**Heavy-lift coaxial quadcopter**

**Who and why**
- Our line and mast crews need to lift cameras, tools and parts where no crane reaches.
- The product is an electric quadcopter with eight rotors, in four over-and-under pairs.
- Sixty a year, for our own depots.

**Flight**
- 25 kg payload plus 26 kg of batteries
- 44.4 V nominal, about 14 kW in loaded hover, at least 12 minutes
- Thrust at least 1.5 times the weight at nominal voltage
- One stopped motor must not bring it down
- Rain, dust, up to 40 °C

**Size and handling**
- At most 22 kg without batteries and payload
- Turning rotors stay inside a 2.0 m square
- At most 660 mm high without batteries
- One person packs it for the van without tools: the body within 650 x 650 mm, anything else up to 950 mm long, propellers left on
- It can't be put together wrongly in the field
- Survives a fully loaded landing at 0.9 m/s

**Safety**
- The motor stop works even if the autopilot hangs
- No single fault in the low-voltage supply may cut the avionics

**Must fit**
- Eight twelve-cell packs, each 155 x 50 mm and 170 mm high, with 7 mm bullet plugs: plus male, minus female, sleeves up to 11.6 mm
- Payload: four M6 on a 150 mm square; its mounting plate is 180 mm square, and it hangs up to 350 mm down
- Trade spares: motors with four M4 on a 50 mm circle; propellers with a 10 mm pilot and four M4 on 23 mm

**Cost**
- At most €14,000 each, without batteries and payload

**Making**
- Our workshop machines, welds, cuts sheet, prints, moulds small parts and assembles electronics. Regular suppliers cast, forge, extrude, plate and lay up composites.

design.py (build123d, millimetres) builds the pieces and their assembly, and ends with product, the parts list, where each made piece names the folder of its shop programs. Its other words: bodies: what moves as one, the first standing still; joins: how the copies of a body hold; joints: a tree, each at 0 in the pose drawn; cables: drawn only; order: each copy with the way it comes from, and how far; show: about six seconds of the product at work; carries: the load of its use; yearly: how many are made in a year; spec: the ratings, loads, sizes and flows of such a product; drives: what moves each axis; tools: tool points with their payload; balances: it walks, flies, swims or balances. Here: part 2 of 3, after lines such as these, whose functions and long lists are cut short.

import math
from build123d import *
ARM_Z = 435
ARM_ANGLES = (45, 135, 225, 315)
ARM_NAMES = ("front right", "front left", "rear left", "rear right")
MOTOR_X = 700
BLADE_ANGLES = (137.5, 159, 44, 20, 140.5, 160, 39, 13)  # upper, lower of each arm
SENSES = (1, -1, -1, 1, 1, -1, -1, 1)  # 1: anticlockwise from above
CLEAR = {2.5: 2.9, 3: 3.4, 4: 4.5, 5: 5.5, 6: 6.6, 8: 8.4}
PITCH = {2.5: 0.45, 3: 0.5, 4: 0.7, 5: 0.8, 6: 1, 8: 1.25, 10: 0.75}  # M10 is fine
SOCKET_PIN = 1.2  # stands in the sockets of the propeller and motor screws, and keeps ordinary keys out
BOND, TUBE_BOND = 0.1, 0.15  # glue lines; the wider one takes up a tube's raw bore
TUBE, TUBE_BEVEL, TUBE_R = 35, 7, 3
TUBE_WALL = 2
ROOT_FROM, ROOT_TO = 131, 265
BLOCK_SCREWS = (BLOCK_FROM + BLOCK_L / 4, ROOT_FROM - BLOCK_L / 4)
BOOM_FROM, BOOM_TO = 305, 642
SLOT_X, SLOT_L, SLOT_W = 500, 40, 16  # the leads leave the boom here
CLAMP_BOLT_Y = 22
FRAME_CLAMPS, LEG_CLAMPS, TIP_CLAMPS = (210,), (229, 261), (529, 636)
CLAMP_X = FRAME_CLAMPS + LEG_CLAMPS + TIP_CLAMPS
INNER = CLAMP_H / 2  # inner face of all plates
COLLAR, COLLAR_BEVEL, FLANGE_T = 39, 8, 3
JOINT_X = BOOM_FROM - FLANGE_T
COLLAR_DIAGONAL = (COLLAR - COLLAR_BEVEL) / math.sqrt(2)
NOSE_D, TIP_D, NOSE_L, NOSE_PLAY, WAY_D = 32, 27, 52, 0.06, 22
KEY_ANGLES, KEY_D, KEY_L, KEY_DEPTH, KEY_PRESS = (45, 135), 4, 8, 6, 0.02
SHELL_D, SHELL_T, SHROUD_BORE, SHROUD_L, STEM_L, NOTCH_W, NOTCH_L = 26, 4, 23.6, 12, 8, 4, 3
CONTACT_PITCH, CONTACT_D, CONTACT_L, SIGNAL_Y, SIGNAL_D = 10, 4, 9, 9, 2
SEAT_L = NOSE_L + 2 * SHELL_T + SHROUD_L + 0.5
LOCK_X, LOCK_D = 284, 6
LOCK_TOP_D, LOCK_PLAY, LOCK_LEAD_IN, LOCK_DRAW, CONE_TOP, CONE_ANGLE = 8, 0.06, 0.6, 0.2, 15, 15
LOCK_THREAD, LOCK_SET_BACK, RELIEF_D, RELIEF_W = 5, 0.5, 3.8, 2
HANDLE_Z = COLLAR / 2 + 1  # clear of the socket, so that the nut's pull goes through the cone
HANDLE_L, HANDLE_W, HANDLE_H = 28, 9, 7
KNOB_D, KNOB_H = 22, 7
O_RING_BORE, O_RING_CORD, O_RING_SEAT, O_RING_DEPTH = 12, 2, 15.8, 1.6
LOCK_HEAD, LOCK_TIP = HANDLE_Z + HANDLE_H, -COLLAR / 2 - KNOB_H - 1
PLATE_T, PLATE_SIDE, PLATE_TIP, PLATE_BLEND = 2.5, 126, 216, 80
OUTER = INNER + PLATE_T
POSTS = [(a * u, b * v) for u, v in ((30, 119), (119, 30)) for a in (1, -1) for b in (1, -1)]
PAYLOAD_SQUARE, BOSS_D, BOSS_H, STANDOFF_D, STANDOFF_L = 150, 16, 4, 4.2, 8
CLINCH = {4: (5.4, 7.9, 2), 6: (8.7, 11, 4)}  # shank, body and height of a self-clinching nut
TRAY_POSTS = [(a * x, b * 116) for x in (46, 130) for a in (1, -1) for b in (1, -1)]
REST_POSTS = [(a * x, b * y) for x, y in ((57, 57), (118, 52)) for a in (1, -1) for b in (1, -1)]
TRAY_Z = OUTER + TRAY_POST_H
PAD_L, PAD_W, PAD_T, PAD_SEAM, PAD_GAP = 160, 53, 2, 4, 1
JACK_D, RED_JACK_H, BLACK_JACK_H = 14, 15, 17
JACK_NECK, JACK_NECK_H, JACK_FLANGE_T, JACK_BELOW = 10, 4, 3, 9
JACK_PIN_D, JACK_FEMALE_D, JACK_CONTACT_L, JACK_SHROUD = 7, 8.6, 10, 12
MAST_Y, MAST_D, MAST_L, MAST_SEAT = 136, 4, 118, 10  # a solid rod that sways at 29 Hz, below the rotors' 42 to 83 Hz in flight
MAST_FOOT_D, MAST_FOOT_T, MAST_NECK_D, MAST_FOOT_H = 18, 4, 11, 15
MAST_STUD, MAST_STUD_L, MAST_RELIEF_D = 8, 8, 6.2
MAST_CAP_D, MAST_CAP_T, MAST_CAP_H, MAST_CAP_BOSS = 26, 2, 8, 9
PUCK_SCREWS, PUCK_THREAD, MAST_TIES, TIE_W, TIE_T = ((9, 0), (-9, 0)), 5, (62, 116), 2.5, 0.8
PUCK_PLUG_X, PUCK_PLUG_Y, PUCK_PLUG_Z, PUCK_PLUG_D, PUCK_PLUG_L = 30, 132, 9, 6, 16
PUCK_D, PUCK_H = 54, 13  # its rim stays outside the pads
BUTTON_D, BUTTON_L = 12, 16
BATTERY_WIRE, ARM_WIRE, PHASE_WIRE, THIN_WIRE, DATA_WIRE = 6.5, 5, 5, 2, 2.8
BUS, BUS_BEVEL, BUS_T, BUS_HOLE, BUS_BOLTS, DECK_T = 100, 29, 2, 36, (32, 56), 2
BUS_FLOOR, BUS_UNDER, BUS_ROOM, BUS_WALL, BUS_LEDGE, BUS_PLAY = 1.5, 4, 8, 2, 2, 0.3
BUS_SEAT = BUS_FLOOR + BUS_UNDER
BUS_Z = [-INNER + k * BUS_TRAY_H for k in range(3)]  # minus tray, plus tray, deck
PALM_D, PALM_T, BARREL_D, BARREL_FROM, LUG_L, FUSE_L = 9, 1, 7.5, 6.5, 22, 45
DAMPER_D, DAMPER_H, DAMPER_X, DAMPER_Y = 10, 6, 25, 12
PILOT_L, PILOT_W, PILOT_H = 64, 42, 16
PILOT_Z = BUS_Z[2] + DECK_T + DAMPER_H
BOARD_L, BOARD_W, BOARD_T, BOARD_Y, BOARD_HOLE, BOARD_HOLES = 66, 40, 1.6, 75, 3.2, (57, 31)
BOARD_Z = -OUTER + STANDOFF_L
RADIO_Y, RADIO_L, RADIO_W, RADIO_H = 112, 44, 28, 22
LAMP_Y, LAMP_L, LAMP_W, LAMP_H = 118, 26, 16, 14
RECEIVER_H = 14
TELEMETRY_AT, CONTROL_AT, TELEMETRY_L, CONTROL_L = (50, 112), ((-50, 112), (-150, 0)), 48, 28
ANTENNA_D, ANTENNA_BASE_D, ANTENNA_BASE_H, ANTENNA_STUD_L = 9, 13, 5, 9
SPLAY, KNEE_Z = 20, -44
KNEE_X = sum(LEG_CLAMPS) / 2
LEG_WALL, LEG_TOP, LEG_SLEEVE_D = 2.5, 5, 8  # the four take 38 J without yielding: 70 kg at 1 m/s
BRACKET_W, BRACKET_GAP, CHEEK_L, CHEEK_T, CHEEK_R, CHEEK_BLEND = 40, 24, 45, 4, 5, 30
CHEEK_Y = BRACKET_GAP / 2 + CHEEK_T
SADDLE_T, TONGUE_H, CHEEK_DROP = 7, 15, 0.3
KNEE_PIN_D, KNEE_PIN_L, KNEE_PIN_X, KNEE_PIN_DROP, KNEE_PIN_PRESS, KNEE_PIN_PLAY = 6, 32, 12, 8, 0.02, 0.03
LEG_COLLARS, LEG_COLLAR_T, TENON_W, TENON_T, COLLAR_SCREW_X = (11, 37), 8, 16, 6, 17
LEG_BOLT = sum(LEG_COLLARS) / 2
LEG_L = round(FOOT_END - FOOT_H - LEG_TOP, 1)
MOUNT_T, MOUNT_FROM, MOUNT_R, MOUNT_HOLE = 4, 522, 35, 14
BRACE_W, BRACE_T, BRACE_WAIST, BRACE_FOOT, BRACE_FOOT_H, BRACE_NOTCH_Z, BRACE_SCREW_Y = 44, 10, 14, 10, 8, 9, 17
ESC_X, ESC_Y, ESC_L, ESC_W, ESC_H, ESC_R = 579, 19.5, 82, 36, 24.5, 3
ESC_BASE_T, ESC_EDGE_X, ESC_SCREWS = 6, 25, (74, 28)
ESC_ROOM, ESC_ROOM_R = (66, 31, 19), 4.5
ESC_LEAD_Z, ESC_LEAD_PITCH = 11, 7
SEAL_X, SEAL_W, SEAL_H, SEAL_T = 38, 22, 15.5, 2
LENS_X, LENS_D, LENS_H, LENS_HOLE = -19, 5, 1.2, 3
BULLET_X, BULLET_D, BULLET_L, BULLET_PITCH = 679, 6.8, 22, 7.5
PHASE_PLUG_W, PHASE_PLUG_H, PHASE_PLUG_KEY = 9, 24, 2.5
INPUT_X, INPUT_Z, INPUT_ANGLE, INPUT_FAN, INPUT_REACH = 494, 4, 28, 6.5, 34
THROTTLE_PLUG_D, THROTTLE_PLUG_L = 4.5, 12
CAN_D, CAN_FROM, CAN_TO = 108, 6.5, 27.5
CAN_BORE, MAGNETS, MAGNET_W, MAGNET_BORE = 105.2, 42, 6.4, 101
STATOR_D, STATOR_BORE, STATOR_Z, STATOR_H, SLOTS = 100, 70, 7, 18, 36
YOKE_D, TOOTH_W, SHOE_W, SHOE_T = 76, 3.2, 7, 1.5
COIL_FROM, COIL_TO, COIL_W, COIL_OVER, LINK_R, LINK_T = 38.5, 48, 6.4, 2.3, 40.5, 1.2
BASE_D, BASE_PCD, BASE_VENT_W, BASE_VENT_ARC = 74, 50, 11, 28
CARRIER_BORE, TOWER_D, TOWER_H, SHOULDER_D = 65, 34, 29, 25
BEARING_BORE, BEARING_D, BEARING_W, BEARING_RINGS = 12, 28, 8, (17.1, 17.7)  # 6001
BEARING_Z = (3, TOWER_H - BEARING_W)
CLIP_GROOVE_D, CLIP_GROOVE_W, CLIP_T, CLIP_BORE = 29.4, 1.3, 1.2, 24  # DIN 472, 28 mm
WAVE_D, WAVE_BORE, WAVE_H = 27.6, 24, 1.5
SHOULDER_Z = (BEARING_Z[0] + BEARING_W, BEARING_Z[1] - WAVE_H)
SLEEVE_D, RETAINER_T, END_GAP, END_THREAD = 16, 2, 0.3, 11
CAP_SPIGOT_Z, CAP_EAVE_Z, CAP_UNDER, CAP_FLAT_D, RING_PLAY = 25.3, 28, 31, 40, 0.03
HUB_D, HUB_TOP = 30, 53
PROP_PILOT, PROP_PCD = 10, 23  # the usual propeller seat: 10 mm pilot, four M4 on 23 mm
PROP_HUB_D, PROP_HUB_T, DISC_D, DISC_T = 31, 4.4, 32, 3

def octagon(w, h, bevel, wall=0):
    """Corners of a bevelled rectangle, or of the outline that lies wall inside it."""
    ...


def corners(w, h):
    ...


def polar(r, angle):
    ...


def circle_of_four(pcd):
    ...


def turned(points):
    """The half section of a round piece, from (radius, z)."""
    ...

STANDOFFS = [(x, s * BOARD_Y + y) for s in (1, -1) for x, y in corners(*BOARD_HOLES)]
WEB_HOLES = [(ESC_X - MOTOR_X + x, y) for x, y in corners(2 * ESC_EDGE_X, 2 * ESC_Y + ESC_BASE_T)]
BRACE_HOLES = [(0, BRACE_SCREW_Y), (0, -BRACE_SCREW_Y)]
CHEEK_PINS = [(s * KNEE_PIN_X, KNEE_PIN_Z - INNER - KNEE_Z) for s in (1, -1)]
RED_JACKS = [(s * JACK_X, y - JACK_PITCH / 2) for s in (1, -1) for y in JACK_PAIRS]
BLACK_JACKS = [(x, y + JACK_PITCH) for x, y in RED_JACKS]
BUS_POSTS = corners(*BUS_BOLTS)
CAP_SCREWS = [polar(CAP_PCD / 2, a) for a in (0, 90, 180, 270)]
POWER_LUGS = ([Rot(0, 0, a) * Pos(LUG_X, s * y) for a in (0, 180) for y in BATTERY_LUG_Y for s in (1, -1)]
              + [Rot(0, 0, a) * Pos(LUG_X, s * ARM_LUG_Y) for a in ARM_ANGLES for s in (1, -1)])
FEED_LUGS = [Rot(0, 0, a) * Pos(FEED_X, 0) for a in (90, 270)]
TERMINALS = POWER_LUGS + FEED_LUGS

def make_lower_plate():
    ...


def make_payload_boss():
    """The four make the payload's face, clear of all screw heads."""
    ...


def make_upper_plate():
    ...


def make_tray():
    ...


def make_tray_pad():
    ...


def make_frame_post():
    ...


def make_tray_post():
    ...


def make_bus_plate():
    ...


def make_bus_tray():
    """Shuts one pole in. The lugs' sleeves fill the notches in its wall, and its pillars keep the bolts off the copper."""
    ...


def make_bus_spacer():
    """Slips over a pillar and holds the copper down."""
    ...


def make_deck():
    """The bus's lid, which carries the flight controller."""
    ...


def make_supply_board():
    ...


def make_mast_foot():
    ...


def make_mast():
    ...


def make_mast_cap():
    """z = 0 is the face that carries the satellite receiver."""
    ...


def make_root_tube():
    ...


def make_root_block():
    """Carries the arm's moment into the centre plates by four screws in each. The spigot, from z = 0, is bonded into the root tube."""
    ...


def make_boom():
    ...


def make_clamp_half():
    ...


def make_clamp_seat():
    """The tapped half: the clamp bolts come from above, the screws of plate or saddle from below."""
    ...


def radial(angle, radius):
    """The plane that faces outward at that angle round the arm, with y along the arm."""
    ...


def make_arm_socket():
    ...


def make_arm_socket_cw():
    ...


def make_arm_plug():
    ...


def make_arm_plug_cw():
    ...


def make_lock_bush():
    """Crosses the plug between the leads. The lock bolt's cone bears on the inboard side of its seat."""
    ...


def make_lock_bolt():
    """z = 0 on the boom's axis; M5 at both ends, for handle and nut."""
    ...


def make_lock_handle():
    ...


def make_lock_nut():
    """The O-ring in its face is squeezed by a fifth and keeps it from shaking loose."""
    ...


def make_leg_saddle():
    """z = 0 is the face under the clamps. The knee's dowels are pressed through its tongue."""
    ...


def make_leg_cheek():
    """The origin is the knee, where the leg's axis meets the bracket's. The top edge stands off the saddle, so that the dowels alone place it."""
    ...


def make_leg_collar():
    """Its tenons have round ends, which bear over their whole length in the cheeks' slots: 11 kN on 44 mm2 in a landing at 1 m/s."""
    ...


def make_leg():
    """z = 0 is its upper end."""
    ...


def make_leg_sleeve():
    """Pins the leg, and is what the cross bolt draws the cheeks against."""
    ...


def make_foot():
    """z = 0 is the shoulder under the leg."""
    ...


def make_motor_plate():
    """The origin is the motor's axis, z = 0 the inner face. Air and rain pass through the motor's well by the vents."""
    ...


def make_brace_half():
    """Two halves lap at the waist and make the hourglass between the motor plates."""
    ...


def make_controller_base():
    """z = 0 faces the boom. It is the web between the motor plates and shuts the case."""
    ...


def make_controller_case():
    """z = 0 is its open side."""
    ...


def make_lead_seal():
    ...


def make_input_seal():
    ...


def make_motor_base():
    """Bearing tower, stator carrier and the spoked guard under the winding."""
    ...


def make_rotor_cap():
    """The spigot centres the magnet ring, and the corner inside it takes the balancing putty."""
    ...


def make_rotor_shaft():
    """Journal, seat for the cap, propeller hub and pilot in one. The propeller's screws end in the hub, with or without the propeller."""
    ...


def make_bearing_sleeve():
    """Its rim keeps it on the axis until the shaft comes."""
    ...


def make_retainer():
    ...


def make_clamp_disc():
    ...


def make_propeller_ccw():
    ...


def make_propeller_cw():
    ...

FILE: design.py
def make_stator_core():
    with BuildPart() as core:
        with BuildSketch(Plane.XY.offset(STATOR_Z)):
            Circle(YOKE_D / 2)
            with PolarLocations(STATOR_D / 2 - SHOE_T, SLOTS):
                Rectangle(STATOR_D / 4, TOOTH_W, align=(Align.MAX, Align.CENTER))
                Rectangle(2 * SHOE_T, SHOE_W, align=(Align.MIN, Align.CENTER))
            Circle(STATOR_D / 2, mode=Mode.INTERSECT)
            Circle(STATOR_BORE / 2, mode=Mode.SUBTRACT)
        extrude(amount=STATOR_H)
    return core.part


def make_winding():
    """A coil on each tooth, and the ring of links under them, where the phase leads end."""
    with BuildPart() as coil:
        with BuildSketch(Plane.YZ.offset(COIL_FROM)):
            with Locations((0, STATOR_Z + STATOR_H / 2)):
                Polygon(*octagon(COIL_W, STATOR_H + 2 * COIL_OVER, 1.5), align=None)
                Rectangle(TOOTH_W, STATOR_H, mode=Mode.SUBTRACT)
        extrude(amount=COIL_TO - COIL_FROM)
    with BuildPart() as winding:
        with BuildSketch(Plane.XY.offset(STATOR_Z - COIL_OVER - LINK_T)):
            Circle(LINK_R + 2)
            Circle(LINK_R - 2, mode=Mode.SUBTRACT)
        extrude(amount=LINK_T)
        with PolarLocations(0, SLOTS):
            add(coil.part)
    return winding.part


def make_magnet_ring():
    with BuildPart() as ring:
        with BuildSketch(Plane.XY.offset(STATOR_Z)):
            with PolarLocations(MAGNET_BORE / 2, MAGNETS):
                Rectangle((CAN_D - MAGNET_BORE) / 2 - 0.5, MAGNET_W, align=(Align.MIN, Align.CENTER))
        extrude(amount=STATOR_H)
        with BuildSketch(Plane.XY.offset(CAN_FROM)):
            Circle(CAN_D / 2)
            Circle(CAN_BORE / 2, mode=Mode.SUBTRACT)
        extrude(amount=CAN_TO - CAN_FROM)
    return ring.part


def ring(bore, outside, height):
    with BuildPart() as part:
        Cylinder(outside / 2, height, align=(Align.CENTER, Align.CENTER, Align.MIN))
        if bore:
            Hole(bore / 2)
    return part.part


def make_controller_board():
    """In the case's frame: twelve transistors against its floor, capacitors, processor and terminals behind."""
    length, width, floor = ESC_ROOM[0] - 2, ESC_ROOM[1] - 2, ESC_ROOM[2]
    back = floor - 2.4 - BOARD_T
    with BuildPart() as board:
        with BuildSketch(Plane.XY.offset(back)):
            RectangleRounded(length, width, ESC_ROOM_R)
        extrude(amount=BOARD_T)
        with Locations((0, 0, floor)), GridLocations(9.5, 13, 6, 2):
            Box(8, 10, 2.4, align=(Align.CENTER, Align.CENTER, Align.MAX))
        with Locations((-10, 6.5, back - 4.8), (-10, -6.5, back - 4.8)):
            Cylinder(5, 22, rotation=(0, 90, 0))
        with Locations((13, 0, back)):
            Box(10, 10, 1.5, align=(Align.CENTER, Align.CENTER, Align.MAX))
        with Locations((0, 0, back)), GridLocations(length - 6, ESC_LEAD_PITCH, 2, 3):
            Box(6, 5.6, back - ESC_LEAD_Z + 3, align=(Align.CENTER, Align.CENTER, Align.MAX))
    return board.part


def make_circlip():
    with BuildPart() as clip:
        with BuildSketch():
            Circle(CLIP_GROOVE_D / 2)
            Circle(CLIP_BORE / 2, mode=Mode.SUBTRACT)
            with Locations(*[polar(CLIP_BORE / 2, a) for a in (24, -24)]):
                Circle(2.2)
                Circle(1, mode=Mode.SUBTRACT)
            Rectangle(CLIP_GROOVE_D, 6, align=(Align.MIN, Align.CENTER), mode=Mode.SUBTRACT)
        extrude(amount=CLIP_T)
    return clip.part


def dowel(d, length):
    with BuildPart() as pin:
        Cylinder(d / 2, length, align=(Align.CENTER, Align.CENTER, Align.MIN))
        chamfer(pin.edges().filter_by(GeomType.CIRCLE), 0.4)
    return pin.part


def make_lamp_lens():
    """z = 0 is the case's outer face."""
    with BuildPart() as lens:
        Cylinder(LENS_D / 2, LENS_H, align=(Align.CENTER, Align.CENTER, Align.MIN))
        fillet(lens.edges().sort_by(Axis.Z)[-1], LENS_H - 0.2)
        Cylinder((LENS_HOLE - BOND) / 2, ESC_H - ESC_ROOM[2], align=(Align.CENTER, Align.CENTER, Align.MAX))
    return lens.part


def connector_shell():
    """What both halves have: z = 0 is the shoulder, with the stem and its tab below."""
    with BuildPart(mode=Mode.PRIVATE) as shell:
        Cylinder(SHELL_D / 2, SHELL_T, align=(Align.CENTER, Align.CENTER, Align.MIN))
        Cylinder((WAY_D - BOND) / 2, STEM_L, align=(Align.CENTER, Align.CENTER, Align.MAX))
        Box(NOTCH_W - BOND, SHELL_D / 2 - 0.5, NOTCH_L, align=(Align.CENTER, Align.MIN, Align.MAX))
    return shell.part


def contacts():
    with BuildSketch(mode=Mode.PRIVATE) as pattern:
        with GridLocations(CONTACT_PITCH, CONTACT_PITCH, 2, 2):
            Circle(CONTACT_D / 2)
        with GridLocations(2 * SIGNAL_Y, 0, 2, 1):
            Circle(SIGNAL_D / 2)
    return pattern.sketch


def make_arm_receptacle():
    """The live half: its contacts lie sunk in the insulator."""
    shell, pattern, face = connector_shell(), contacts(), SHELL_T + SHROUD_L
    with BuildPart() as insert:
        add(shell)
        Cylinder(SHROUD_BORE / 2 - 0.1, face, align=(Align.CENTER, Align.CENTER, Align.MIN))
        chamfer(insert.edges().group_by(Axis.Z)[-1], 0.7)
        with Locations((0, SHROUD_BORE / 2, SHELL_T)):
            Box(2.2, 2.4, SHROUD_L, align=(Align.CENTER, Align.CENTER, Align.MIN), mode=Mode.SUBTRACT)
        with BuildSketch(Plane.XY.offset(face)):
            add(pattern)
        extrude(amount=-CONTACT_L - 1, mode=Mode.SUBTRACT)
    return insert.part


def make_arm_connector():
    """Its pins stand back in a keyed shroud."""
    shell, pattern = connector_shell(), contacts()
    with BuildPart() as insert:
        add(shell)
        with BuildSketch(Plane.XY.offset(SHELL_T)):
            Circle(SHELL_D / 2)
            Circle(SHROUD_BORE / 2, mode=Mode.SUBTRACT)
            with Locations((0, SHROUD_BORE / 2)):
                Rectangle(2, 2)
        extrude(amount=SHROUD_L)
        with BuildSketch(Plane.XY.offset(SHELL_T)):
            add(pattern)
        extrude(amount=CONTACT_L)
    return insert.part


def lug(length):
    """The origin is under the middle of its ring; the sleeved barrel points along x."""
    with BuildPart() as part:
        with BuildSketch():
            Circle(PALM_D / 2)
            Rectangle(BARREL_FROM + 0.5, BARREL_D - 1.5, align=(Align.MIN, Align.CENTER))
            Circle(CLEAR[4] / 2, mode=Mode.SUBTRACT)
        extrude(amount=PALM_T)
        with BuildSketch(Plane.YZ.offset(BARREL_FROM)):
            with Locations((0, BUS_ROOM / 2)):
                Circle(BARREL_D / 2)
        extrude(amount=length - BARREL_FROM)
    return part.part


def antenna(length):
    """z = 0 bears on the plate, with the M8 stud below."""
    with BuildPart() as part:
        Cylinder(ANTENNA_D / 2, length, align=(Align.CENTER, Align.CENTER, Align.MIN))
        fillet(part.edges().sort_by(Axis.Z)[-1], 3)
        Cylinder(ANTENNA_BASE_D / 2, ANTENNA_BASE_H, align=(Align.CENTER, Align.CENTER, Align.MIN))
        Cylinder(MAST_STUD / 2, ANTENNA_STUD_L, align=(Align.CENTER, Align.CENTER, Align.MAX))
    return part.part


def make_mast_tie():
    """Round the mast and, toward +y, the receiver's lead."""
    with BuildPart() as tie:
        with BuildSketch():
            with Locations((0, DATA_WIRE / 2)):
                SlotOverall(MAST_D + DATA_WIRE + 2 * TIE_T, MAST_D + 2 * TIE_T, rotation=90)
                SlotOverall(MAST_D + DATA_WIRE, MAST_D, rotation=90, mode=Mode.SUBTRACT)
        extrude(amount=TIE_W)
    return tie.part


def make_grommet():
    """z = 0 is the boom's outer face."""
    with BuildPart() as grommet:
        with BuildSketch(Plane.XY.offset(-TUBE_WALL - 0.8)):
            SlotOverall(SLOT_L + 2, SLOT_W + 2)
        extrude(amount=TUBE_WALL + 1.6)
        with BuildSketch():
            SlotOverall(SLOT_L + 4, SLOT_W + 4)
            SlotOverall(SLOT_L, SLOT_W, mode=Mode.SUBTRACT)
        extrude(amount=-TUBE_WALL, mode=Mode.SUBTRACT)
        with BuildSketch():
            SlotOverall(SLOT_L - 2, SLOT_W - 2)
        extrude(amount=2 * TUBE_WALL, both=True, mode=Mode.SUBTRACT)
    return grommet.part


def make_phase_plug():
    """Three poles in one body, whose bevelled end is the key: no two phases can change places."""
    w, h, key = PHASE_PLUG_W / 2, PHASE_PLUG_H / 2, PHASE_PLUG_KEY
    with BuildPart() as plug:
        with BuildSketch():
            Polygon((w, -h), (w, h - key), (w - key, h), (key - w, h), (-w, h - key), (-w, -h), align=None)
        extrude(amount=BULLET_L, dir=(0, 0, 1))
    return plug.part


def socket_body(contact):
    """Comes up through the tray, whose top is z = 0. A contact of that diameter stands on its threaded neck."""
    with BuildPart(mode=Mode.PRIVATE) as body:
        with Locations((0, 0, -JACK_BELOW)):
            Cylinder(JACK_NECK / 2, JACK_BELOW + JACK_NECK_H, align=(Align.CENTER, Align.CENTER, Align.MIN))
        with Locations((0, 0, -PLATE_T)):
            Cylinder(JACK_D / 2, JACK_FLANGE_T, align=(Align.CENTER, Align.CENTER, Align.MAX))
        Cylinder(contact / 2, JACK_NECK_H + JACK_CONTACT_L, align=(Align.CENTER, Align.CENTER, Align.MIN))
    return body.part


def make_plus_socket():
    """Female: the battery's bullet goes into it, and the bullet's sleeve between it and the cap."""
    body = socket_body(JACK_FEMALE_D)
    with BuildPart() as socket:
        add(body)
        with Locations((0, 0, JACK_NECK_H + JACK_CONTACT_L)):
            CounterSinkHole(JACK_PIN_D / 2, JACK_PIN_D / 2 + 0.3, JACK_CONTACT_L + 2, 90)
    return socket.part


def make_minus_socket():
    """Male: a bullet that stands back in its cap, so that a pack can't go on the wrong way round."""
    body = socket_body(JACK_PIN_D)
    with BuildPart() as socket:
        add(body)
        chamfer(socket.edges().sort_by(Axis.Z)[-1], 1)
    return socket.part


def socket_cap(height):
    """The socket's insulating nut and shroud: with the caps off, the tray lifts free of the leads."""
    with BuildPart() as cap:
        Cylinder(JACK_D / 2, height, align=(Align.CENTER, Align.CENTER, Align.MIN))
        with Locations((0, 0, height)):
            CounterBoreHole(JACK_NECK / 2, JACK_SHROUD / 2, height - JACK_NECK_H)
        mouth, rim = cap.edges().group_by(Axis.Z)[-1].sort_by(SortBy.RADIUS)
        chamfer(mouth, 0.3)
        fillet(rim, 0.6)
    return cap.part


def module(length, width, height, ports=()):
    """A cased unit that stands on z = 0, with its sockets as (x, y, z, size in x, size in y)."""
    with BuildPart() as part:
        with BuildSketch():
            RectangleRounded(length, width, 3)
        extrude(amount=height)
        chamfer(part.edges().group_by(Axis.Z)[-1], 1)
        for x, y, z, dx, dy in ports:
            with Locations((x, y, z)):
                Box(dx, dy, 5, mode=Mode.SUBTRACT)
    return part.part


def make_satellite_receiver():
    with BuildPart() as puck:
        Cylinder(PUCK_D / 2, PUCK_H, align=(Align.CENTER, Align.CENTER, Align.MIN))
        fillet(puck.edges().sort_by(Axis.Z)[-1], 7)
        chamfer(puck.edges().sort_by(Axis.Z)[0], 2)
        with Locations(*[Location((x, y, 0), (180, 0, 0)) for x, y in PUCK_SCREWS]):
            Hole(3 / 2, PUCK_THREAD)
    return puck.part


def make_arming_button():
    with BuildPart() as button:
        for d, low, high in ((4, -BUTTON_L, -10), (MAST_STUD, -10, 0), (BUTTON_D, 0, 2), (6, 2, 4)):
            with Locations((0, 0, low)):
                Cylinder(d / 2, high - low, align=(Align.CENTER, Align.CENTER, Align.MIN))
    return button.part


def screw(kind, d, length, pin=0):
    """ISO 4762 cap, ISO 7380 button or ISO 10642 countersunk screw, with its hexagon socket and, if wanted, a pin in that."""
    tip = [(0, -length), (0.38 * d, -length), (d / 2, 0.12 * d - length)]
    if kind == "cap":
        r, top, key = (2.5 + d) / 2, d, 2.5
        head = [(d / 2, 0), (r, 0), (r, 0.9 * d), (0.9 * r, top)]
    elif kind == "button":
        r, top, key = 0.95 * d, 0.55 * d, {2.5: 1.5, 3: 2, 4: 2.5, 5: 3}[d]
        head = [(d / 2, 0), (r, 0), (r, 0.15 * top), (0.8 * r, 0.6 * top), (0.42 * r, top)]
    else:
        top, key, head = 0, 2, [(d / 2, -0.62 * d), (1.12 * d, 0)]
    half = turned([*tip, *head, (0, top)])
    with BuildPart() as part:
        revolve(half)
        with BuildSketch(Plane.XY.offset(top)):
            RegularPolygon(key / 2, 6, major_radius=False)
            if pin:
                Circle(pin / 2, mode=Mode.SUBTRACT)
        extrude(amount=-0.4 * d, mode=Mode.SUBTRACT)
    return part.part


def nut(d, flats, height, collar=0):
    with BuildPart() as part:
        with BuildSketch():
            RegularPolygon(flats / 2, 6, major_radius=False)
        extrude(amount=height)
        if collar:
            Cylinder(0.47 * flats, height + collar, align=(Align.CENTER, Align.CENTER, Align.MIN))
        Hole(d / 2)
    return part.part


def clinch_nut(d):
    shank, body, height = CLINCH[d]
    with BuildPart() as part:
        Cylinder(body / 2, height, align=(Align.CENTER, Align.CENTER, Align.MIN))
        Cylinder(shank / 2, 0.9, align=(Align.CENTER, Align.CENTER, Align.MAX))
        Hole(d / 2)
    return part.part


# ================================================================ places
CENTRE, FLIP = Pos(0, 0, ARM_Z), Rot(180, 0, 0)
ALONG = Plane.YZ.location  # z along the arm, y up
ARMS = [CENTRE * Rot(0, 0, a) for a in ARM_ANGLES]
HALVES = [arm * turn for arm in ARMS for turn in (Location(), FLIP)]  # upper and lower half of each arm
MOUTHS = [arm * Pos(JOINT_X, 0, 0) * ALONG for arm in ARMS]
KEYS = [mouth * radial(KEY_ANGLES[k % 2], COLLAR_DIAGONAL - KEY_L).location * Pos(0, -KEY_DEPTH) for k, mouth in enumerate(MOUTHS)]
MINUS, PLUS = (CENTRE * Pos(0, 0, z + BUS_SEAT + BUS_T) for z in BUS_Z[:2])  # tops of the bus plates
CLAMPS = [arm * Pos(x, 0, 0) * ALONG for arm in ARMS for x in CLAMP_X]
MOTORS = [half * Pos(MOTOR_X, 0, INNER + MOUNT_T) for half in HALVES]
PROPS = [Pos((m * Pos(0, 0, HUB_TOP + PROP_HUB_T / 2)).position) * Rot(0, 0, a) for m, a in zip(MOTORS, BLADE_ANGLES)]
ROTORS = [Pos(m.position) * Rot(0, 0, a + 90) * (FLIP if k % 2 else Location()) for k, (m, a) in enumerate(zip(MOTORS, BLADE_ANGLES))]
ESCS = [half * Pos(ESC_X, -ESC_Y, 0) * Rot(90, 0, 0) for half in HALVES]
CASES = [esc * Pos(0, 0, ESC_BASE_T) for esc in ESCS]
KNEES = [arm * Pos(KNEE_X, 0, KNEE_Z) for arm in ARMS]
LEGS = [knee * Rot(0, -SPLAY, 0) for knee in KNEES]
BOARDS = [CENTRE * Rot(0, 0, a) * Pos(0, BOARD_Y, BOARD_Z) for a in (0, 180)]
LEAD_Y = ESC_Y + ESC_BASE_T + ESC_LEAD_Z
# In a half's frame, the outer ends of the input plugs, with x along the lead: 1 is plus, 0 the throttle, -1 minus
INPUTS = {k: Pos(INPUT_X, (TUBE_WALL - TUBE) / 2, k * INPUT_Z) * Rot(0, 0, -INPUT_ANGLE) * Rot(0, -k * INPUT_FAN, 0) * Pos(INPUT_REACH, 0, 0) for k in (1, 0, -1)}
ACROSS = Rot(90, 0, 0)  # z toward -y
MAST_Z = OUTER + MAST_FOOT_H - MAST_SEAT
PUCK_Z = MAST_Z + MAST_L + MAST_CAP_T
LEG_BOLTS = [p for knee, leg in zip(KNEES, LEGS) for p in (knee * Pos(0, 0, CHEEK_PINS[0][1]), leg * Pos(0, 0, -LEG_BOLT))]
COLLAR_SCREWS = [leg * Pos(s * COLLAR_SCREW_X, 0, -LEG_COLLARS[0]) * ACROSS * side for leg in LEGS for side in (Location(), FLIP) for s in (1, -1)]
PILOT_PORTS = [(s * PILOT_L / 2, 0, PILOT_H / 2, 4, PILOT_W - 10) for s in (1, -1)] + [(0, s * PILOT_W / 2, PILOT_H / 2, PILOT_L - 12, 4) for s in (1, -1)]


def on(points, z):
    return [CENTRE * Pos(x, y, z) for x, y in points]


def clamp_bolts(clamps, z):
    return [arm * Pos(x, s * CLAMP_BOLT_Y, z) for arm in ARMS for x in clamps for s in (1, -1)]


def each(places, piece):
    return [place * piece for place in places]


if __name__ == "__main__":
    lock_nut_m4, button_m3 = nut(4, 7, 3.2, 1.8), screw("button", 3, 8)
    assembly = Compound(children=[
        CENTRE * Pos(0, 0, -OUTER) * make_lower_plate(),  # Lower plate-1
        CENTRE * Pos(0, 0, INNER) * make_upper_plate(),  # Upper plate-1
        CENTRE * Pos(0, 0, TRAY_Z) * make_tray(),  # Tray-1
        *each(on([(s * (PAD_L + PAD_SEAM) / 2, (k - 1.5) * (PAD_W + PAD_GAP)) for s in (1, -1) for k in range(4)], TRAY_Z + PLATE_T), make_tray_pad()),  # Tray pad
        *each(on(POSTS, -INNER), make_frame_post()),  # Frame post
        *each([p * FLIP for p in on(POSTS, -OUTER)] + on(POSTS, OUTER), screw("button", 3, 10)),  # Post screw
        *each(on(TRAY_POSTS + REST_POSTS, OUTER), make_tray_post()),  # Tray post
        *each([p * FLIP for p in on(TRAY_POSTS + REST_POSTS, INNER)] + on(TRAY_POSTS, TRAY_Z + PLATE_T), button_m3),  # Tray screw
        *each(on(RED_JACKS, TRAY_Z + PLATE_T), make_plus_socket()),  # Plus socket
        *each(on(BLACK_JACKS, TRAY_Z + PLATE_T), make_minus_socket()),  # Minus socket
        *each(on(RED_JACKS, TRAY_Z + PLATE_T), socket_cap(RED_JACK_H)),  # Plus cap
        *each(on(BLACK_JACKS, TRAY_Z + PLATE_T), socket_cap(BLACK_JACK_H)),  # Minus cap
        *each(on(corners(PAYLOAD_SQUARE, PAYLOAD_SQUARE), -INNER), clinch_nut(6)),  # Payload nut
        *each(on(corners(PAYLOAD_SQUARE, PAYLOAD_SQUARE), -OUTER - BOSS_H), make_payload_boss()),  # Payload boss
        *each([CENTRE * Pos(0, 0, z) for z in BUS_Z[:2]], make_bus_tray()),  # Bus tray
        *each([pole * Pos(0, 0, -BUS_T) for pole in (MINUS, PLUS)], make_bus_plate()),  # Bus plate
        *each([pole * Pos(x, y) for pole in (MINUS, PLUS) for x, y in BUS_POSTS], make_bus_spacer()),  # Bus spacer
        *each([pole * t * Pos(0, 0, -BUS_T) * FLIP for pole in (MINUS, PLUS) for t in TERMINALS], clinch_nut(4)),  # Terminal nut
        *each([pole * t for pole in (MINUS, PLUS) for t in POWER_LUGS], lug(LUG_L)),  # Power lug
        *each([MINUS * t for t in FEED_LUGS], lug(LUG_L)),  # Feed lug
        *each([PLUS * t for t in FEED_LUGS], lug(FUSE_L)),  # Feed fuse
        *each([pole * t * Pos(0, 0, PALM_T) for pole in (MINUS, PLUS) for t in TERMINALS], screw("button", 4, 6)),  # Terminal screw
        CENTRE * Pos(0, 0, BUS_Z[2]) * make_deck(),  # Deck-1
        *each(on(BUS_POSTS, BUS_Z[2] + DECK_T), ring(3.2, 9, 0.8)),  # Bus washer
        *each(on(BUS_POSTS, BUS_Z[2] + DECK_T + 0.8), screw("cap", 3, 35)),  # Bus bolt
        *each(on(corners(2 * DAMPER_X, 2 * DAMPER_Y), PILOT_Z - DAMPER_H), ring(0, DAMPER_D, DAMPER_H)),  # Damper
        CENTRE * Pos(0, 0, PILOT_Z) * module(PILOT_L, PILOT_W, PILOT_H, PILOT_PORTS),  # Flight controller-1
        *each(on(STANDOFFS + BUS_POSTS, -OUTER), ring(3, STANDOFF_D, STANDOFF_L)),  # Standoff
        *each(BOARDS, make_supply_board()),  # Supply board
        *each(on(STANDOFFS, BOARD_Z + BOARD_T), screw("button", 3, 6)),  # Board screw
        CENTRE * Pos(0, -RADIO_Y, -INNER) * module(RADIO_L, RADIO_W, RADIO_H, [(0, -RADIO_W / 2, RADIO_H / 2, RADIO_L - 14, 4)]),  # Telemetry radio-1
        CENTRE * Pos(0, -LAMP_Y, RADIO_H - INNER) * module(LAMP_L, LAMP_W, LAMP_H),  # Status lamp-1
        CENTRE * Pos(0, RADIO_Y, -INNER) * module(RADIO_L, RADIO_W, RECEIVER_H),  # Control receiver-1
        CENTRE * Pos(*TELEMETRY_AT, -OUTER) * FLIP * antenna(TELEMETRY_L),  # Telemetry antenna-1
        *each([p * FLIP for p in on(CONTROL_AT, -OUTER)], antenna(CONTROL_L)),  # Control antenna
        CENTRE * Pos(0, MAST_Y, OUTER) * make_arming_button(),  # Arming button-1
        CENTRE * Pos(0, -MAST_Y, OUTER) * make_mast_foot(),  # Mast foot-1
        *each([p * FLIP for p in on([(0, -MAST_Y), (0, MAST_Y)], INNER)] + on([TELEMETRY_AT, *CONTROL_AT], -INNER), nut(8, 13, 4)),  # Panel nut
        CENTRE * Pos(0, -MAST_Y, MAST_Z) * make_mast(),  # Mast-1
        CENTRE * Pos(0, -MAST_Y, PUCK_Z) * make_mast_cap(),  # Mast cap-1
        CENTRE * Pos(0, -MAST_Y, PUCK_Z) * make_satellite_receiver(),  # Satellite receiver-1
        *each([CENTRE * Pos(x, y - MAST_Y, PUCK_Z - MAST_CAP_T) * FLIP for x, y in PUCK_SCREWS], screw("button", 3, 6)),  # Receiver screw
        *each([CENTRE * Pos(0, -MAST_Y, z) for z in MAST_TIES], make_mast_tie()),  # Mast tie
        CENTRE * Pos(PUCK_PLUG_X, -PUCK_PLUG_Y, PUCK_PLUG_Z) * ALONG * ring(0, PUCK_PLUG_D, PUCK_PLUG_L),  # Receiver plug-1
        *each([arm * Pos(ROOT_FROM, 0, 0) * ALONG for arm in ARMS], make_root_tube()),  # Root tube
        *each([arm * Pos(ROOT_FROM, 0, 0) * ALONG for arm in ARMS], make_root_block()),  # Root block
        *each([p * FLIP for p in clamp_bolts(BLOCK_SCREWS, -OUTER)] + clamp_bolts(BLOCK_SCREWS, OUTER), screw("button", 4, 12)),  # Block screw
        *each(CLAMPS, make_clamp_half()),  # Clamp half
        *each([p * Rot(0, 0, 180) for p in CLAMPS], make_clamp_seat()),  # Clamp seat
        *each(clamp_bolts(FRAME_CLAMPS, OUTER), screw("button", 4, 35)),  # Frame bolt
        *each([p * FLIP for p in clamp_bolts(FRAME_CLAMPS, -OUTER)], screw("button", 4, 10)),  # Frame screw
        *each(MOUTHS[::2], make_arm_socket()),  # Arm socket
        *each(MOUTHS[1::2], make_arm_socket_cw()),  # Arm socket CW
        *each(KEYS, dowel(KEY_D, KEY_L)),  # Key pin
        *each([mouth * Pos(0, 0, -SEAT_L) for mouth in MOUTHS], make_arm_receptacle()),  # Arm receptacle
        *each([arm * Pos(KNEE_X, 0, -INNER) for arm in ARMS], make_leg_saddle()),  # Leg saddle
        *each(clamp_bolts(LEG_CLAMPS, INNER), screw("button", 4, 30)),  # Saddle bolt
        *each([p * FLIP for p in clamp_bolts(LEG_CLAMPS, -INNER - SADDLE_T)], screw("button", 4, 16)),  # Saddle screw
        *each([knee * Pos(x, KNEE_PIN_L / 2, z) * ACROSS for knee in KNEES for x, z in CHEEK_PINS], dowel(KNEE_PIN_D, KNEE_PIN_L)),  # Knee pin
        *each([knee * Pos(0, y, 0) * ACROSS for knee in KNEES for y in (CHEEK_Y, CHEEK_T - CHEEK_Y)], make_leg_cheek()),  # Leg cheek
        *each([leg * Pos(0, 0, -s) for leg in LEGS for s in LEG_COLLARS], make_leg_collar()),  # Leg collar
        *each([p * ACROSS * Pos(0, 0, CHEEK_Y) for p in LEG_BOLTS], screw("button", 4, 40)),  # Leg bolt
        *each([p * ACROSS * FLIP * Pos(0, 0, CHEEK_Y) for p in LEG_BOLTS], lock_nut_m4),  # Leg nut

        *each([p * Pos(0, 0, CHEEK_Y) for p in COLLAR_SCREWS], screw("button", 2.5, 10)),  # Collar bolt
        *each([leg * Pos(0, 0, -LEG_TOP) for leg in LEGS], make_leg()),  # Leg
        *each([leg * Pos(0, 0, -LEG_BOLT) * ACROSS for leg in LEGS], make_leg_sleeve()),  # Leg sleeve
        *each([leg * Pos(0, 0, -LEG_TOP - LEG_L) for leg in LEGS], make_foot()),  # Foot
        *each([arm * Pos(LOCK_X, 0, 0) for arm in ARMS], make_lock_bolt()),  # Lock bolt
        *each([arm * Pos(LOCK_X, 0, HANDLE_Z) * Rot(0, 0, 90) for arm in ARMS], make_lock_handle()),  # Lock handle
        *each([arm * Pos(LOCK_X, 0, -COLLAR / 2 - KNOB_H) for arm in ARMS], make_lock_nut()),  # Lock nut
        *each([arm * Pos(LOCK_X, 0, O_RING_CORD / 2 - O_RING_DEPTH - COLLAR / 2) for arm in ARMS], Torus((O_RING_BORE + O_RING_CORD) / 2, O_RING_CORD / 2)),  # Lock ring
        *each([arm * Pos(LOCK_X + LOCK_DRAW, 0, 0) for arm in ARMS], make_lock_bush()),  # Lock bush
        *each(MOUTHS[::2], make_arm_plug()),  # Arm plug
        *each(MOUTHS[1::2], make_arm_plug_cw()),  # Arm plug CW
        *each([mouth * Pos(0, 0, -NOSE_L) * Rot(0, 180, 0) for mouth in MOUTHS], make_arm_connector()),  # Arm connector
        *each([arm * Pos(BOOM_FROM, 0, 0) * ALONG for arm in ARMS], make_boom()),  # Boom
        *each([half * Pos(SLOT_X, -TUBE / 2, 0) * ACROSS for half in HALVES], make_grommet()),  # Grommet
        *each([half * Pos(MOTOR_X, 0, INNER) for half in HALVES], make_motor_plate()),  # Motor plate
        *each(clamp_bolts(TIP_CLAMPS, INNER + MOUNT_T), screw("button", 4, 35)),  # Tip bolt
        *each([p * FLIP for p in clamp_bolts(TIP_CLAMPS, -INNER - MOUNT_T)], screw("button", 4, 12)),  # Tip screw
        *each([arm * Pos(MOTOR_X, 0, 0) * Rot(0, a, 0) * ALONG for arm in ARMS for a in (0, 180)], make_brace_half()),  # Brace half
        *each([m * Pos(x, y, 0) for m in MOTORS for x, y in BRACE_HOLES], screw("countersunk", 3, 10)),  # Brace screw
        *each([arm * Pos(MOTOR_X + BRACE_T / 2, 0, 0) * ALONG for arm in ARMS], screw("button", 4, 16)),  # Waist bolt
        *each([arm * Pos(MOTOR_X - BRACE_T / 2, 0, 0) * ALONG * FLIP for arm in ARMS], lock_nut_m4),  # Waist nut
        *each(ESCS, make_controller_base()),  # Controller base
        *each(CASES, make_controller_case()),  # Controller case
        *each(CASES, make_controller_board()),  # Speed controller
        *each([case * Pos(SEAL_X, 0, 0) * ALONG for case in CASES], make_lead_seal()),  # Lead seal
        *each([case * Pos(-SEAL_X - SEAL_T, 0, 0) * ALONG for case in CASES], make_input_seal()),  # Input seal
        *each([case * Pos(LENS_X, 0, ESC_H) for case in CASES], make_lamp_lens()),  # Lamp lens
        *each([esc * Pos(x, y, 0) * FLIP for esc in ESCS for x, y in corners(*ESC_SCREWS)], screw("countersunk", 3, 12)),  # Case screw
        *each([m * Pos(x, y, 0) for m in MOTORS for x, y in WEB_HOLES], screw("countersunk", 3, 10)),  # Web screw
        *each([half * Pos(BULLET_X, -LEAD_Y, 0) * ALONG for half in HALVES], make_phase_plug()),  # Phase plug
        *each([half * INPUTS[1] * Pos(-BULLET_L, 0, 0) * ALONG for half in HALVES], ring(0, BULLET_D, BULLET_L)),  # Plus plug
        *each([half * INPUTS[-1] * Pos(-BULLET_L, 0, 0) * ALONG for half in HALVES], ring(0, BULLET_D, BULLET_L)),  # Minus plug
        *each([half * INPUTS[0] * Pos(-THROTTLE_PLUG_L, 0, 0) * ALONG for half in HALVES], ring(0, THROTTLE_PLUG_D, THROTTLE_PLUG_L)),  # Throttle plug
        *each(MOTORS, make_motor_base()),  # Motor base
        *each([m * Pos(x, y, -MOUNT_T) * FLIP for m in MOTORS for x, y in circle_of_four(BASE_PCD)], screw("button", 4, 10, SOCKET_PIN)),  # Motor screw
        *each(MOTORS, make_stator_core()),  # Stator core
        *each(MOTORS, make_winding()),  # Stator winding
        *each([m * Pos(0, 0, z) for m in MOTORS for z in BEARING_Z], ring(BEARING_RINGS[1], BEARING_D, BEARING_W)),  # Bearing outer ring
        *each([r * Pos(0, 0, z) for r in ROTORS for z in BEARING_Z], ring(BEARING_BORE, BEARING_RINGS[0], BEARING_W)),  # Bearing inner ring
        *each([m * Pos(0, 0, BEARING_Z[0] - CLIP_T) for m in MOTORS], make_circlip()),  # Circlip
        *each([m * Pos(0, 0, SHOULDER_Z[1]) for m in MOTORS], ring(WAVE_BORE, WAVE_D, WAVE_H)),  # Wave spring
        *each([r * Pos(0, 0, BEARING_Z[0] + BEARING_W) for r in ROTORS], make_bearing_sleeve()),  # Bearing sleeve
        *each([r * Pos(0, 0, BEARING_Z[0] - RETAINER_T) for r in ROTORS], make_retainer()),  # Retainer
        *each([r * Pos(0, 0, BEARING_Z[0] - RETAINER_T) * FLIP for r in ROTORS], screw("button", 5, 10)),  # End screw
        *each(ROTORS, make_rotor_shaft()),  # Rotor shaft
        *each(ROTORS, make_rotor_cap()),  # Rotor cap
        *each([r * Pos(x, y, CAP_UNDER) * FLIP for r in ROTORS for x, y in CAP_SCREWS], screw("countersunk", 3, 12)),  # Cap screw
        *each(ROTORS, make_magnet_ring()),  # Magnet ring
        *each([p for p, s in zip(PROPS, SENSES) if s > 0], make_propeller_ccw()),  # Propeller CCW
        *each([p for p, s in zip(PROPS, SENSES) if s < 0], make_propeller_cw()),  # Propeller CW
        *each([r * Pos(0, 0, HUB_TOP + PROP_HUB_T) for r in ROTORS], make_clamp_disc()),  # Clamp disc
        *each([r * Pos(x, y, HUB_TOP + PROP_HUB_T + DISC_T) for r in ROTORS for x, y in circle_of_four(PROP_PCD)], screw("button", 4, 16, SOCKET_PIN)),  # Propeller screw
    ])


# ================================================================ product
def made(name, material, finish, **more):
    return {name: {"folder": name.lower().replace(" ", "_"), "material": material, "finish": finish, **more}}


def bought(name, sold_as, finish=None, **more):
    return {name: {"bought": sold_as, **({"finish": finish} if finish else {}), **more}}


def thread(male, d, start, end):
    return {"male": male, "d": d, "pitch": PITCH[d], "from": list(start), "to": list(end)}


STRONG, PLAIN = "aluminium 7075-T6", "aluminium 6061-T6"
CARBON, BLACK, RED, BRIGHT = "#38393a anodised", "#17171a anodised", "#c4161f anodised", "aluminium"
DARK_STEEL, BRIGHT_STEEL = "#26272a zinc steel", "zinc steel"
STATOR = "frameless outrunner motor stator 10018, 36 slots, 120 rpm/V, 50 V, 70 A (110 A for 3 minutes), 30 mOhm, class H"
PROPELLER = "carbon fibre propeller 30.5 x 12 inch, two blades, balanced, 6,000 rpm"
BULLETS = "5.5 mm bullet connector pair in a sleeve, 80 A (150 A peak)"
CAP_THREAD, NECK_THREAD = thread(False, JACK_NECK, (0, 0, 0), (0, 0, JACK_NECK_H)), thread(True, JACK_NECK, (0, 0, JACK_NECK_H), (0, 0, -1))
ANTENNA_THREAD = thread(True, MAST_STUD, (0, 0, 0), (0, 0, -ANTENNA_STUD_L))
PIECES = {
    **made("Lower plate", PLAIN, CARBON),  # soft enough for its clinch nuts
    **made("Upper plate", STRONG, CARBON), **made("Tray", STRONG, CARBON),
    **made("Tray pad", "rubber EPDM", "#444546 rubber"),
    **made("Frame post", PLAIN, RED), **made("Tray post", PLAIN, RED),
    **made("Bus spacer", "acetal (POM)", "white plastic"), **made("Bus plate", "copper", "copper"), **made("Deck", "PC V0", "black plastic"),
    **made("Bus tray", "PA12", "black plastic"), **made("Supply board", "FR4", "green plastic"), **made("Payload boss", PLAIN, BLACK),
    **made("Mast foot", PLAIN, BRIGHT), **made("Mast", STRONG, BLACK), **made("Mast cap", PLAIN, BRIGHT),
    **made("Root block", PLAIN, BLACK), **made("Root tube", PLAIN, CARBON), **made("Boom", PLAIN, CARBON),
    **made("Clamp half", STRONG, BRIGHT), **made("Clamp seat", STRONG, BRIGHT),
    **made("Arm socket", STRONG, BRIGHT), **made("Arm plug", STRONG, BRIGHT), **made("Arm socket CW", STRONG, BRIGHT), **made("Arm plug CW", STRONG, BRIGHT),
    **made("Lock bush", "phosphor bronze", "bronze"),
    **made("Lock bolt", "stainless steel 303", "stainless steel", threads=[
        thread(True, LOCK_THREAD, (0, 0, HANDLE_Z + RELIEF_W), (0, 0, LOCK_HEAD)),
        thread(True, LOCK_THREAD, (0, 0, LOCK_SET_BACK - COLLAR / 2 - RELIEF_W), (0, 0, LOCK_TIP))]),
    **made("Lock handle", PLAIN, RED, threads=[thread(False, LOCK_THREAD, (0, 0, 0), (0, 0, HANDLE_H))]),
    **made("Lock nut", PLAIN, RED, threads=[thread(False, LOCK_THREAD, (0, 0, 0), (0, 0, KNOB_H - O_RING_DEPTH))]),
    **made("Leg saddle", STRONG, BLACK), **made("Leg cheek", STRONG, CARBON), **made("Leg collar", STRONG, BRIGHT),
    **made("Leg", PLAIN, CARBON), **made("Leg sleeve", PLAIN, BLACK), **made("Foot", "rubber EPDM", "#38393a rubber"),
    **made("Motor plate", STRONG, CARBON), **made("Brace half", PLAIN, RED),
    **made("Controller base", PLAIN, BLACK), **made("Controller case", PLAIN, BLACK),
    **made("Lead seal", "rubber EPDM", "black rubber"), **made("Input seal", "rubber EPDM", "black rubber"),
    **made("Motor base", PLAIN, BLACK), **made("Rotor cap", STRONG, BLACK),
    **made("Rotor shaft", "stainless steel 303", "stainless steel"),
    **made("Bearing sleeve", "stainless steel 303", "stainless steel"), **made("Retainer", "stainless steel 303", "stainless steel"),
    **made("Clamp disc", STRONG, BLACK),
    **bought("Propeller CCW", PROPELLER + ", anticlockwise", "#2c2d2e plastic", material="carbon fibre", grams=125),
    **bought("Propeller CW", PROPELLER + ", clockwise", "#2c2d2e plastic", material="carbon fibre", grams=125),
    **bought("Stator core", STATOR, "#3c4a3a paint", material="electrical steel M270-35A", grams=300),
    **bought("Stator winding", STATOR, "copper", material="copper", grams=190),
    **bought("Magnet ring", "frameless outrunner motor rotor 10018, steel ring with 42 magnets", "#17171a paint", material="mild steel S235", grams=155),
    **bought("Bearing outer ring", "BEARING 6001"), **bought("Bearing inner ring", "BEARING 6001"),  # shielded, clearance C3
    **bought("Circlip", "DIN 472 circlip 28 x 1.2", "blackened steel", material="spring steel", grams=1.8, flexible=True),
    **bought("Wave spring", "wave spring for a 28 mm bearing, 27.6 x 24, 3 high when free, 120 N at 1.5", "stainless steel", material="stainless spring steel 301", grams=1),
    **bought("Speed controller", "brushless speed controller board, 60 V 120 A, sensorless, conformally coated", "green plastic", material="FR4", grams=55),
    **bought("Lamp lens", "panel light pipe for a 3 mm hole", "#9a9da0 plastic", material="PC", grams=0.1),
    **bought("Flight controller", "autopilot 5 V 3 W with gyroscopes, accelerometers, barometer, two supply inputs, and eight motor outputs behind a separate safety processor",
             "#55585c plastic", material="ABS", grams=66),
    **bought("Satellite receiver", "GNSS receiver with compass, 5 V 0.5 W", "white plastic", material="ABS", grams=45,
             threads=[thread(False, 3, (x, y, 0), (x, y, PUCK_THREAD)) for x, y in PUCK_SCREWS]),
    **bought("Receiver plug", "keyed in-line signal connector pair, 6 poles, 5 V 1 A", "white plastic", material="PA6", grams=1),
    **bought("Telemetry antenna", "screw-mount stub antenna 900 MHz, M8, with coaxial lead", "black plastic", material="ABS", grams=9, threads=[ANTENNA_THREAD]),
    **bought("Control antenna", "screw-mount stub antenna 2.4 GHz, M8, with coaxial lead", "black plastic", material="ABS", grams=7, threads=[ANTENNA_THREAD]),
    **bought("Telemetry radio", "telemetry radio 900 MHz, 5 V 1 W", BRIGHT, material=PLAIN, grams=40),
    **bought("Control receiver", "radio control receiver 2.4 GHz with two antenna inputs, 5 V 0.5 W", "black plastic", material="ABS", grams=18),
    **bought("Status lamp", "autopilot status LED module, 5 V 0.5 W", "#d99a1c plastic", material="PC", grams=13),
    **bought("Arming button", "panel push button M8 with lamp, 5 V 0.1 A", "black plastic", material="brass C360", grams=5,
             threads=[thread(True, MAST_STUD, (0, 0, 0), (0, 0, -10))]),
    **bought("Damper", "self-adhesive silicone gel damper 10 x 6", "#3f7fd0 rubber", material="silicone", grams=1),
    **bought("Plus socket", "anti-spark panel socket for a 7 mm battery plug, female with an insulated rim, 150 A, M10 x 0.75", "#d8232a plastic", material="PA6", grams=8,
             threads=[NECK_THREAD]),
    **bought("Minus socket", "panel socket for a 7 mm battery plug, male with an insulated tip, 150 A, M10 x 0.75", "black plastic", material="PA6", grams=8,
             threads=[NECK_THREAD]),
    **bought("Plus cap", "insulating shroud nut M10 x 0.75, red", "#d8232a plastic", material="PA6", grams=1, threads=[CAP_THREAD]),
    **bought("Minus cap", "insulating shroud nut M10 x 0.75, black", "black plastic", material="PA6", grams=1, threads=[CAP_THREAD]),
    **bought("Arm receptacle", "sealed blind-mate connector, female, floating contacts: 4 x 70 A (120 A peak) and 2 coaxial", "black plastic", material="PA6", grams=24),
    **bought("Arm connector", "sealed blind-mate connector, male, shrouded: 4 x 70 A (120 A peak) and 2 coaxial", "black plastic", material="PA6", grams=18),
    # All controllers' halves are wired alike. In the motors' halves two phases change places on the CW arms
    **bought("Phase plug", "keyed three-pole connector pair with 5.5 mm bullets, latching, 80 A (150 A peak)", "black plastic", material="PA6", grams=18),
    # Plus and minus face opposite ways, so that a controller can't be plugged in reversed
    **bought("Plus plug", BULLETS + ", red, female toward the supply", "#d8232a plastic", material="brass C360", grams=5),
    **bought("Minus plug", BULLETS + ", black, male toward the supply", "black plastic", material="brass C360", grams=5),
    **bought("Throttle plug", "keyed in-line signal connector pair, 2 poles, latching, 5 V 1 A", "white plastic", material="PA6", grams=0.5),
    **bought("Power lug", "crimp ring terminal M4 for 8 to 10 AWG, 100 A, in a heat-shrink sleeve", "black plastic", material="copper", grams=3),
    **bought("Feed lug", "crimp ring terminal M4 for 20 AWG, in a heat-shrink sleeve", "black plastic", material="copper", grams=1.5),
    **bought("Feed fuse", "in-line ceramic fuse 2 A, breaks 1,500 A at 125 V DC, sleeved on an M4 ring terminal", "#d8232a plastic", material="copper", grams=4),
    **bought("Grommet", "oval rubber grommet 40 x 16 for a 2 mm wall", "black rubber", material="rubber", grams=1),
    **bought("Mast tie", "cable tie 2.5 mm", "black plastic", material="PA6", grams=0.1, flexible=True),
    **bought("Key pin", f"ISO2338 {KEY_D}x{KEY_L}"), **bought("Receiver screw", "ISO7380 M3x6"), **bought("Cap screw", "ISO10642 M3x12"),
    **bought("Lock ring", f"ORING {O_RING_BORE}x{O_RING_CORD}"), **bought("Block screw", "ISO7380 M4x12", DARK_STEEL),
    **bought("Payload nut", "CLINCH M6"), **bought("Standoff", "STANDOFF M3x8"), **bought("Panel nut", "ISO4035 M8"),
    **bought("Post screw", "ISO7380 M3x10"), **bought("Tray screw", "ISO7380 M3x8", DARK_STEEL), **bought("Board screw", "ISO7380 M3x6"),
    **bought("Bus washer", "ISO7093 M3 large washer", "stainless steel", material="stainless steel 304", grams=0.3),
    **bought("Bus bolt", "ISO4762 M3x35"), **bought("Terminal nut", "CLINCH M4"), **bought("Terminal screw", "ISO7380 M4x6"),
    **bought("Frame bolt", "ISO7380 M4x35", DARK_STEEL), **bought("Frame screw", "ISO7380 M4x10", DARK_STEEL),
    # Class 10.9: the inner pair of each takes 4 kN a screw in a landing at 1 m/s, and bears 5.8
    **bought("Saddle bolt", "ISO7380 M4x30", BRIGHT_STEEL), **bought("Saddle screw", "ISO7380 M4x16", DARK_STEEL),
    **bought("Knee pin", f"ISO 8734 hardened dowel pin {KNEE_PIN_D} m6 x {KNEE_PIN_L}, stainless, blackened", "#26272a stainless steel", material="stainless steel 420", grams=7),
    **bought("Leg bolt", "ISO7380 M4x40", DARK_STEEL), **bought("Leg nut", "ISO10511 M4", DARK_STEEL),
    **bought("Collar bolt", "ISO7380 M2.5x10", BRIGHT_STEEL),
    **bought("Tip bolt", "ISO7380 M4x35", BRIGHT_STEEL), **bought("Tip screw", "ISO7380 M4x12", BRIGHT_STEEL),
    **bought("Brace screw", "ISO10642 M3x10"), **bought("Waist bolt", "ISO7380 M4x16", DARK_STEEL), **bought("Waist nut", "ISO10511 M4", DARK_STEEL),
    **bought("Case screw", "ISO10642 M3x12"), **bought("Web screw", "ISO10642 M3x10", DARK_STEEL),
    # Motor and propeller screws are ordered with a pin in the socket, and their key stays at the depot
    **bought("Motor screw", "ISO7380 M4x10", BRIGHT_STEEL), **bought("End screw", "ISO7380 M5x10"), **bought("Propeller screw", "ISO7380 M4x16", BRIGHT_STEEL),
}


def copies(name, first, count=1):
    """Names of count copies; first counts from 0."""
    return [f"{name}-{first + k + 1}" for k in range(count)]


def of(name, k, per=1):
    """The copies that belong to arm, half or motor k."""
    return copies(name, k * per, per)


def handed(name, k):
    """The socket or plug of arm k."""
    return copies(name + " CW" * (k % 2), k // 2)


def point(place, *xyz):
    return [round(v, 3) for v in (place * Pos(*xyz)).position]


def way(place, *xyz):
    return [round(v, 5) for v in ((place * Pos(*xyz)).position - place.position).normalized()]


UP, DOWN = (0, 0, 1), (0, 0, -1)
ROTOR_NAMES = [f"{arm} {level} rotor" for arm in ARM_NAMES for level in ("upper", "lower")]
PROP_NAMES = [f"Propeller {'CCW' if s > 0 else 'CW'}-{SENSES[:k + 1].count(s)}" for k, s in enumerate(SENSES)]
BODIES = {"frame": ["Lower plate-1"]} | {
    name: [PROP_NAMES[k], *of("Bearing inner ring", k, 2), *of("Propeller screw", k, 4), *of("Cap screw", k, 4),
           *[c for piece in ("Rotor shaft", "Rotor cap", "Magnet ring", "Bearing sleeve", "Retainer", "End screw", "Clamp disc") for c in of(piece, k)]]
    for k, name in enumerate(ROTOR_NAMES)}


def clamps(k, where):
    """The upper and the lower halves of the clamps of arm k that stand at these radii."""
    return [[f"{name}-{k * len(CLAMP_X) + CLAMP_X.index(x) + 1}" for x in where] for name in ("Clamp half", "Clamp seat")]


ON_ARM = {"Lock bush": 1, "Arm connector": 1, "Boom": 1, "Grommet": 2, "Motor plate": 2, "Tip bolt": 4, "Tip screw": 4, "Brace half": 2, "Brace screw": 4,
          "Waist bolt": 1, "Waist nut": 1, "Controller base": 2, "Controller case": 2, "Speed controller": 2, "Lead seal": 2, "Input seal": 2, "Lamp lens": 2,
          "Case screw": 8, "Web screw": 8, "Phase plug": 2, "Motor base": 2, "Motor screw": 8, "Stator core": 2, "Stator winding": 2, "Bearing outer ring": 4,
          "Circlip": 2, "Wave spring": 2, "Plus plug": 2, "Minus plug": 2, "Throttle plug": 2}
NUT_OFF, BOLT_OUT, ARM_OUT = 12 * 360, 50, 80
JOINTS = []
for k, (name, arm) in enumerate(zip(ARM_NAMES, ARMS)):
    boom, bolt, knob, at = f"{name} arm", f"{name} lock bolt", f"{name} lock nut", point(arm, LOCK_X, 0, 0)
    BODIES[boom] = handed("Arm plug", k) + [c for piece, per in ON_ARM.items() for c in of(piece, k, per)] + [c for level in clamps(k, TIP_CLAMPS) for c in level]
    BODIES[bolt], BODIES[knob] = of("Lock bolt", k) + of("Lock handle", k), of("Lock nut", k) + of("Lock ring", k)
    # For transport: nut off, bolt out, arm out. The nut keeps the bolt home; with the nut off it is lifted by its handle, and drops back if let go.
    JOINTS += [{"name": bolt, "type": "slide", "on": "frame", "moves": bolt, "at": at, "axis": UP, "range": [0, BOLT_OUT], "comes_out": True,
                "after": {knob: NUT_OFF}, "holds_by": "hand"},
               {"name": knob, "type": "screw", "on": bolt, "moves": knob, "at": point(arm, LOCK_X, 0, -(COLLAR + KNOB_H) / 2), "axis": DOWN,
                "pitch": PITCH[LOCK_THREAD], "range": [0, NUT_OFF], "comes_out": True, "holds_by": of("Lock ring", k) + handed("Arm socket", k)},
               {"name": boom, "type": "slide", "on": "frame", "moves": boom, "at": at, "axis": way(arm, 1, 0, 0), "range": [0, ARM_OUT], "comes_out": True,
                "after": {knob: NUT_OFF, bolt: BOLT_OUT}, "holds_by": of("Lock bolt", k) + of("Lock bush", k)}]
    JOINTS += [{"name": ROTOR_NAMES[m], "type": "hinge", "on": boom, "moves": ROTOR_NAMES[m], "at": point(MOTORS[m], 0, 0, TOWER_H / 2), "axis": [0, 0, SENSES[m]]}
               for m in (2 * k, 2 * k + 1)]


def joined(how, these, those):
    return [[a, b, how] for a in these for b in those]


JOINS = [
    *joined("glue", copies("Tray pad", 0, 8), ["Tray-1"]), *joined("glue", copies("Payload boss", 0, 4), ["Lower plate-1"]),
    # Clinched: the plate flows into their undercuts
    *joined("press", copies("Payload nut", 0, 4) + copies("Standoff", 0, 12), ["Lower plate-1"]),
    *[join for k in range(2) for join in joined("press", of("Terminal nut", k, len(TERMINALS)), of("Bus plate", k))],
    *joined("glue", copies("Damper", 0, 4), ["Deck-1", "Flight controller-1"]),
    # Radios and lamp stick on mounting tape, which peels off and isn't drawn
    *joined("glue", ["Telemetry radio-1"], ["Lower plate-1", "Status lamp-1"]), ["Control receiver-1", "Lower plate-1", "glue"],
    *joined("glue", ["Mast-1"], ["Mast foot-1", "Mast cap-1"]), *joined("tie", copies("Mast tie", 0, 2), ["Mast-1"]),
]
for k in range(4):
    JOINS += joined("glue", handed("Arm socket", k), of("Root tube", k) + of("Arm receptacle", k)) + joined("press", of("Key pin", k), handed("Arm socket", k))
    JOINS += joined("glue", handed("Arm plug", k), of("Boom", k) + of("Arm connector", k) + of("Lock bush", k))
    JOINS += joined("glue", of("Root block", k), of("Root tube", k)) + joined("glue", of("Leg collar", k, 2), of("Leg", k)) + joined("press", of("Lock ring", k), of("Lock nut", k))
    JOINS += joined("press", of("Foot", k), of("Leg", k)) + joined("snap", of("Grommet", k, 2), of("Boom", k))
    JOINS += joined("press", of("Knee pin", k, 2), of("Leg saddle", k))
for k in range(8):
    JOINS += joined("glue", of("Speed controller", k) + of("Lead seal", k) + of("Input seal", k) + of("Lamp lens", k), of("Controller case", k))
    JOINS += joined("glue", of("Stator core", k), of("Motor base", k)) + joined("glue", of("Magnet ring", k), of("Rotor cap", k))
    JOINS += joined("press", of("Bearing outer ring", k, 2)[:1], of("Motor base", k))
    JOINS += joined("press", of("Bearing inner ring", k, 2) + of("Rotor cap", k), of("Rotor shaft", k))
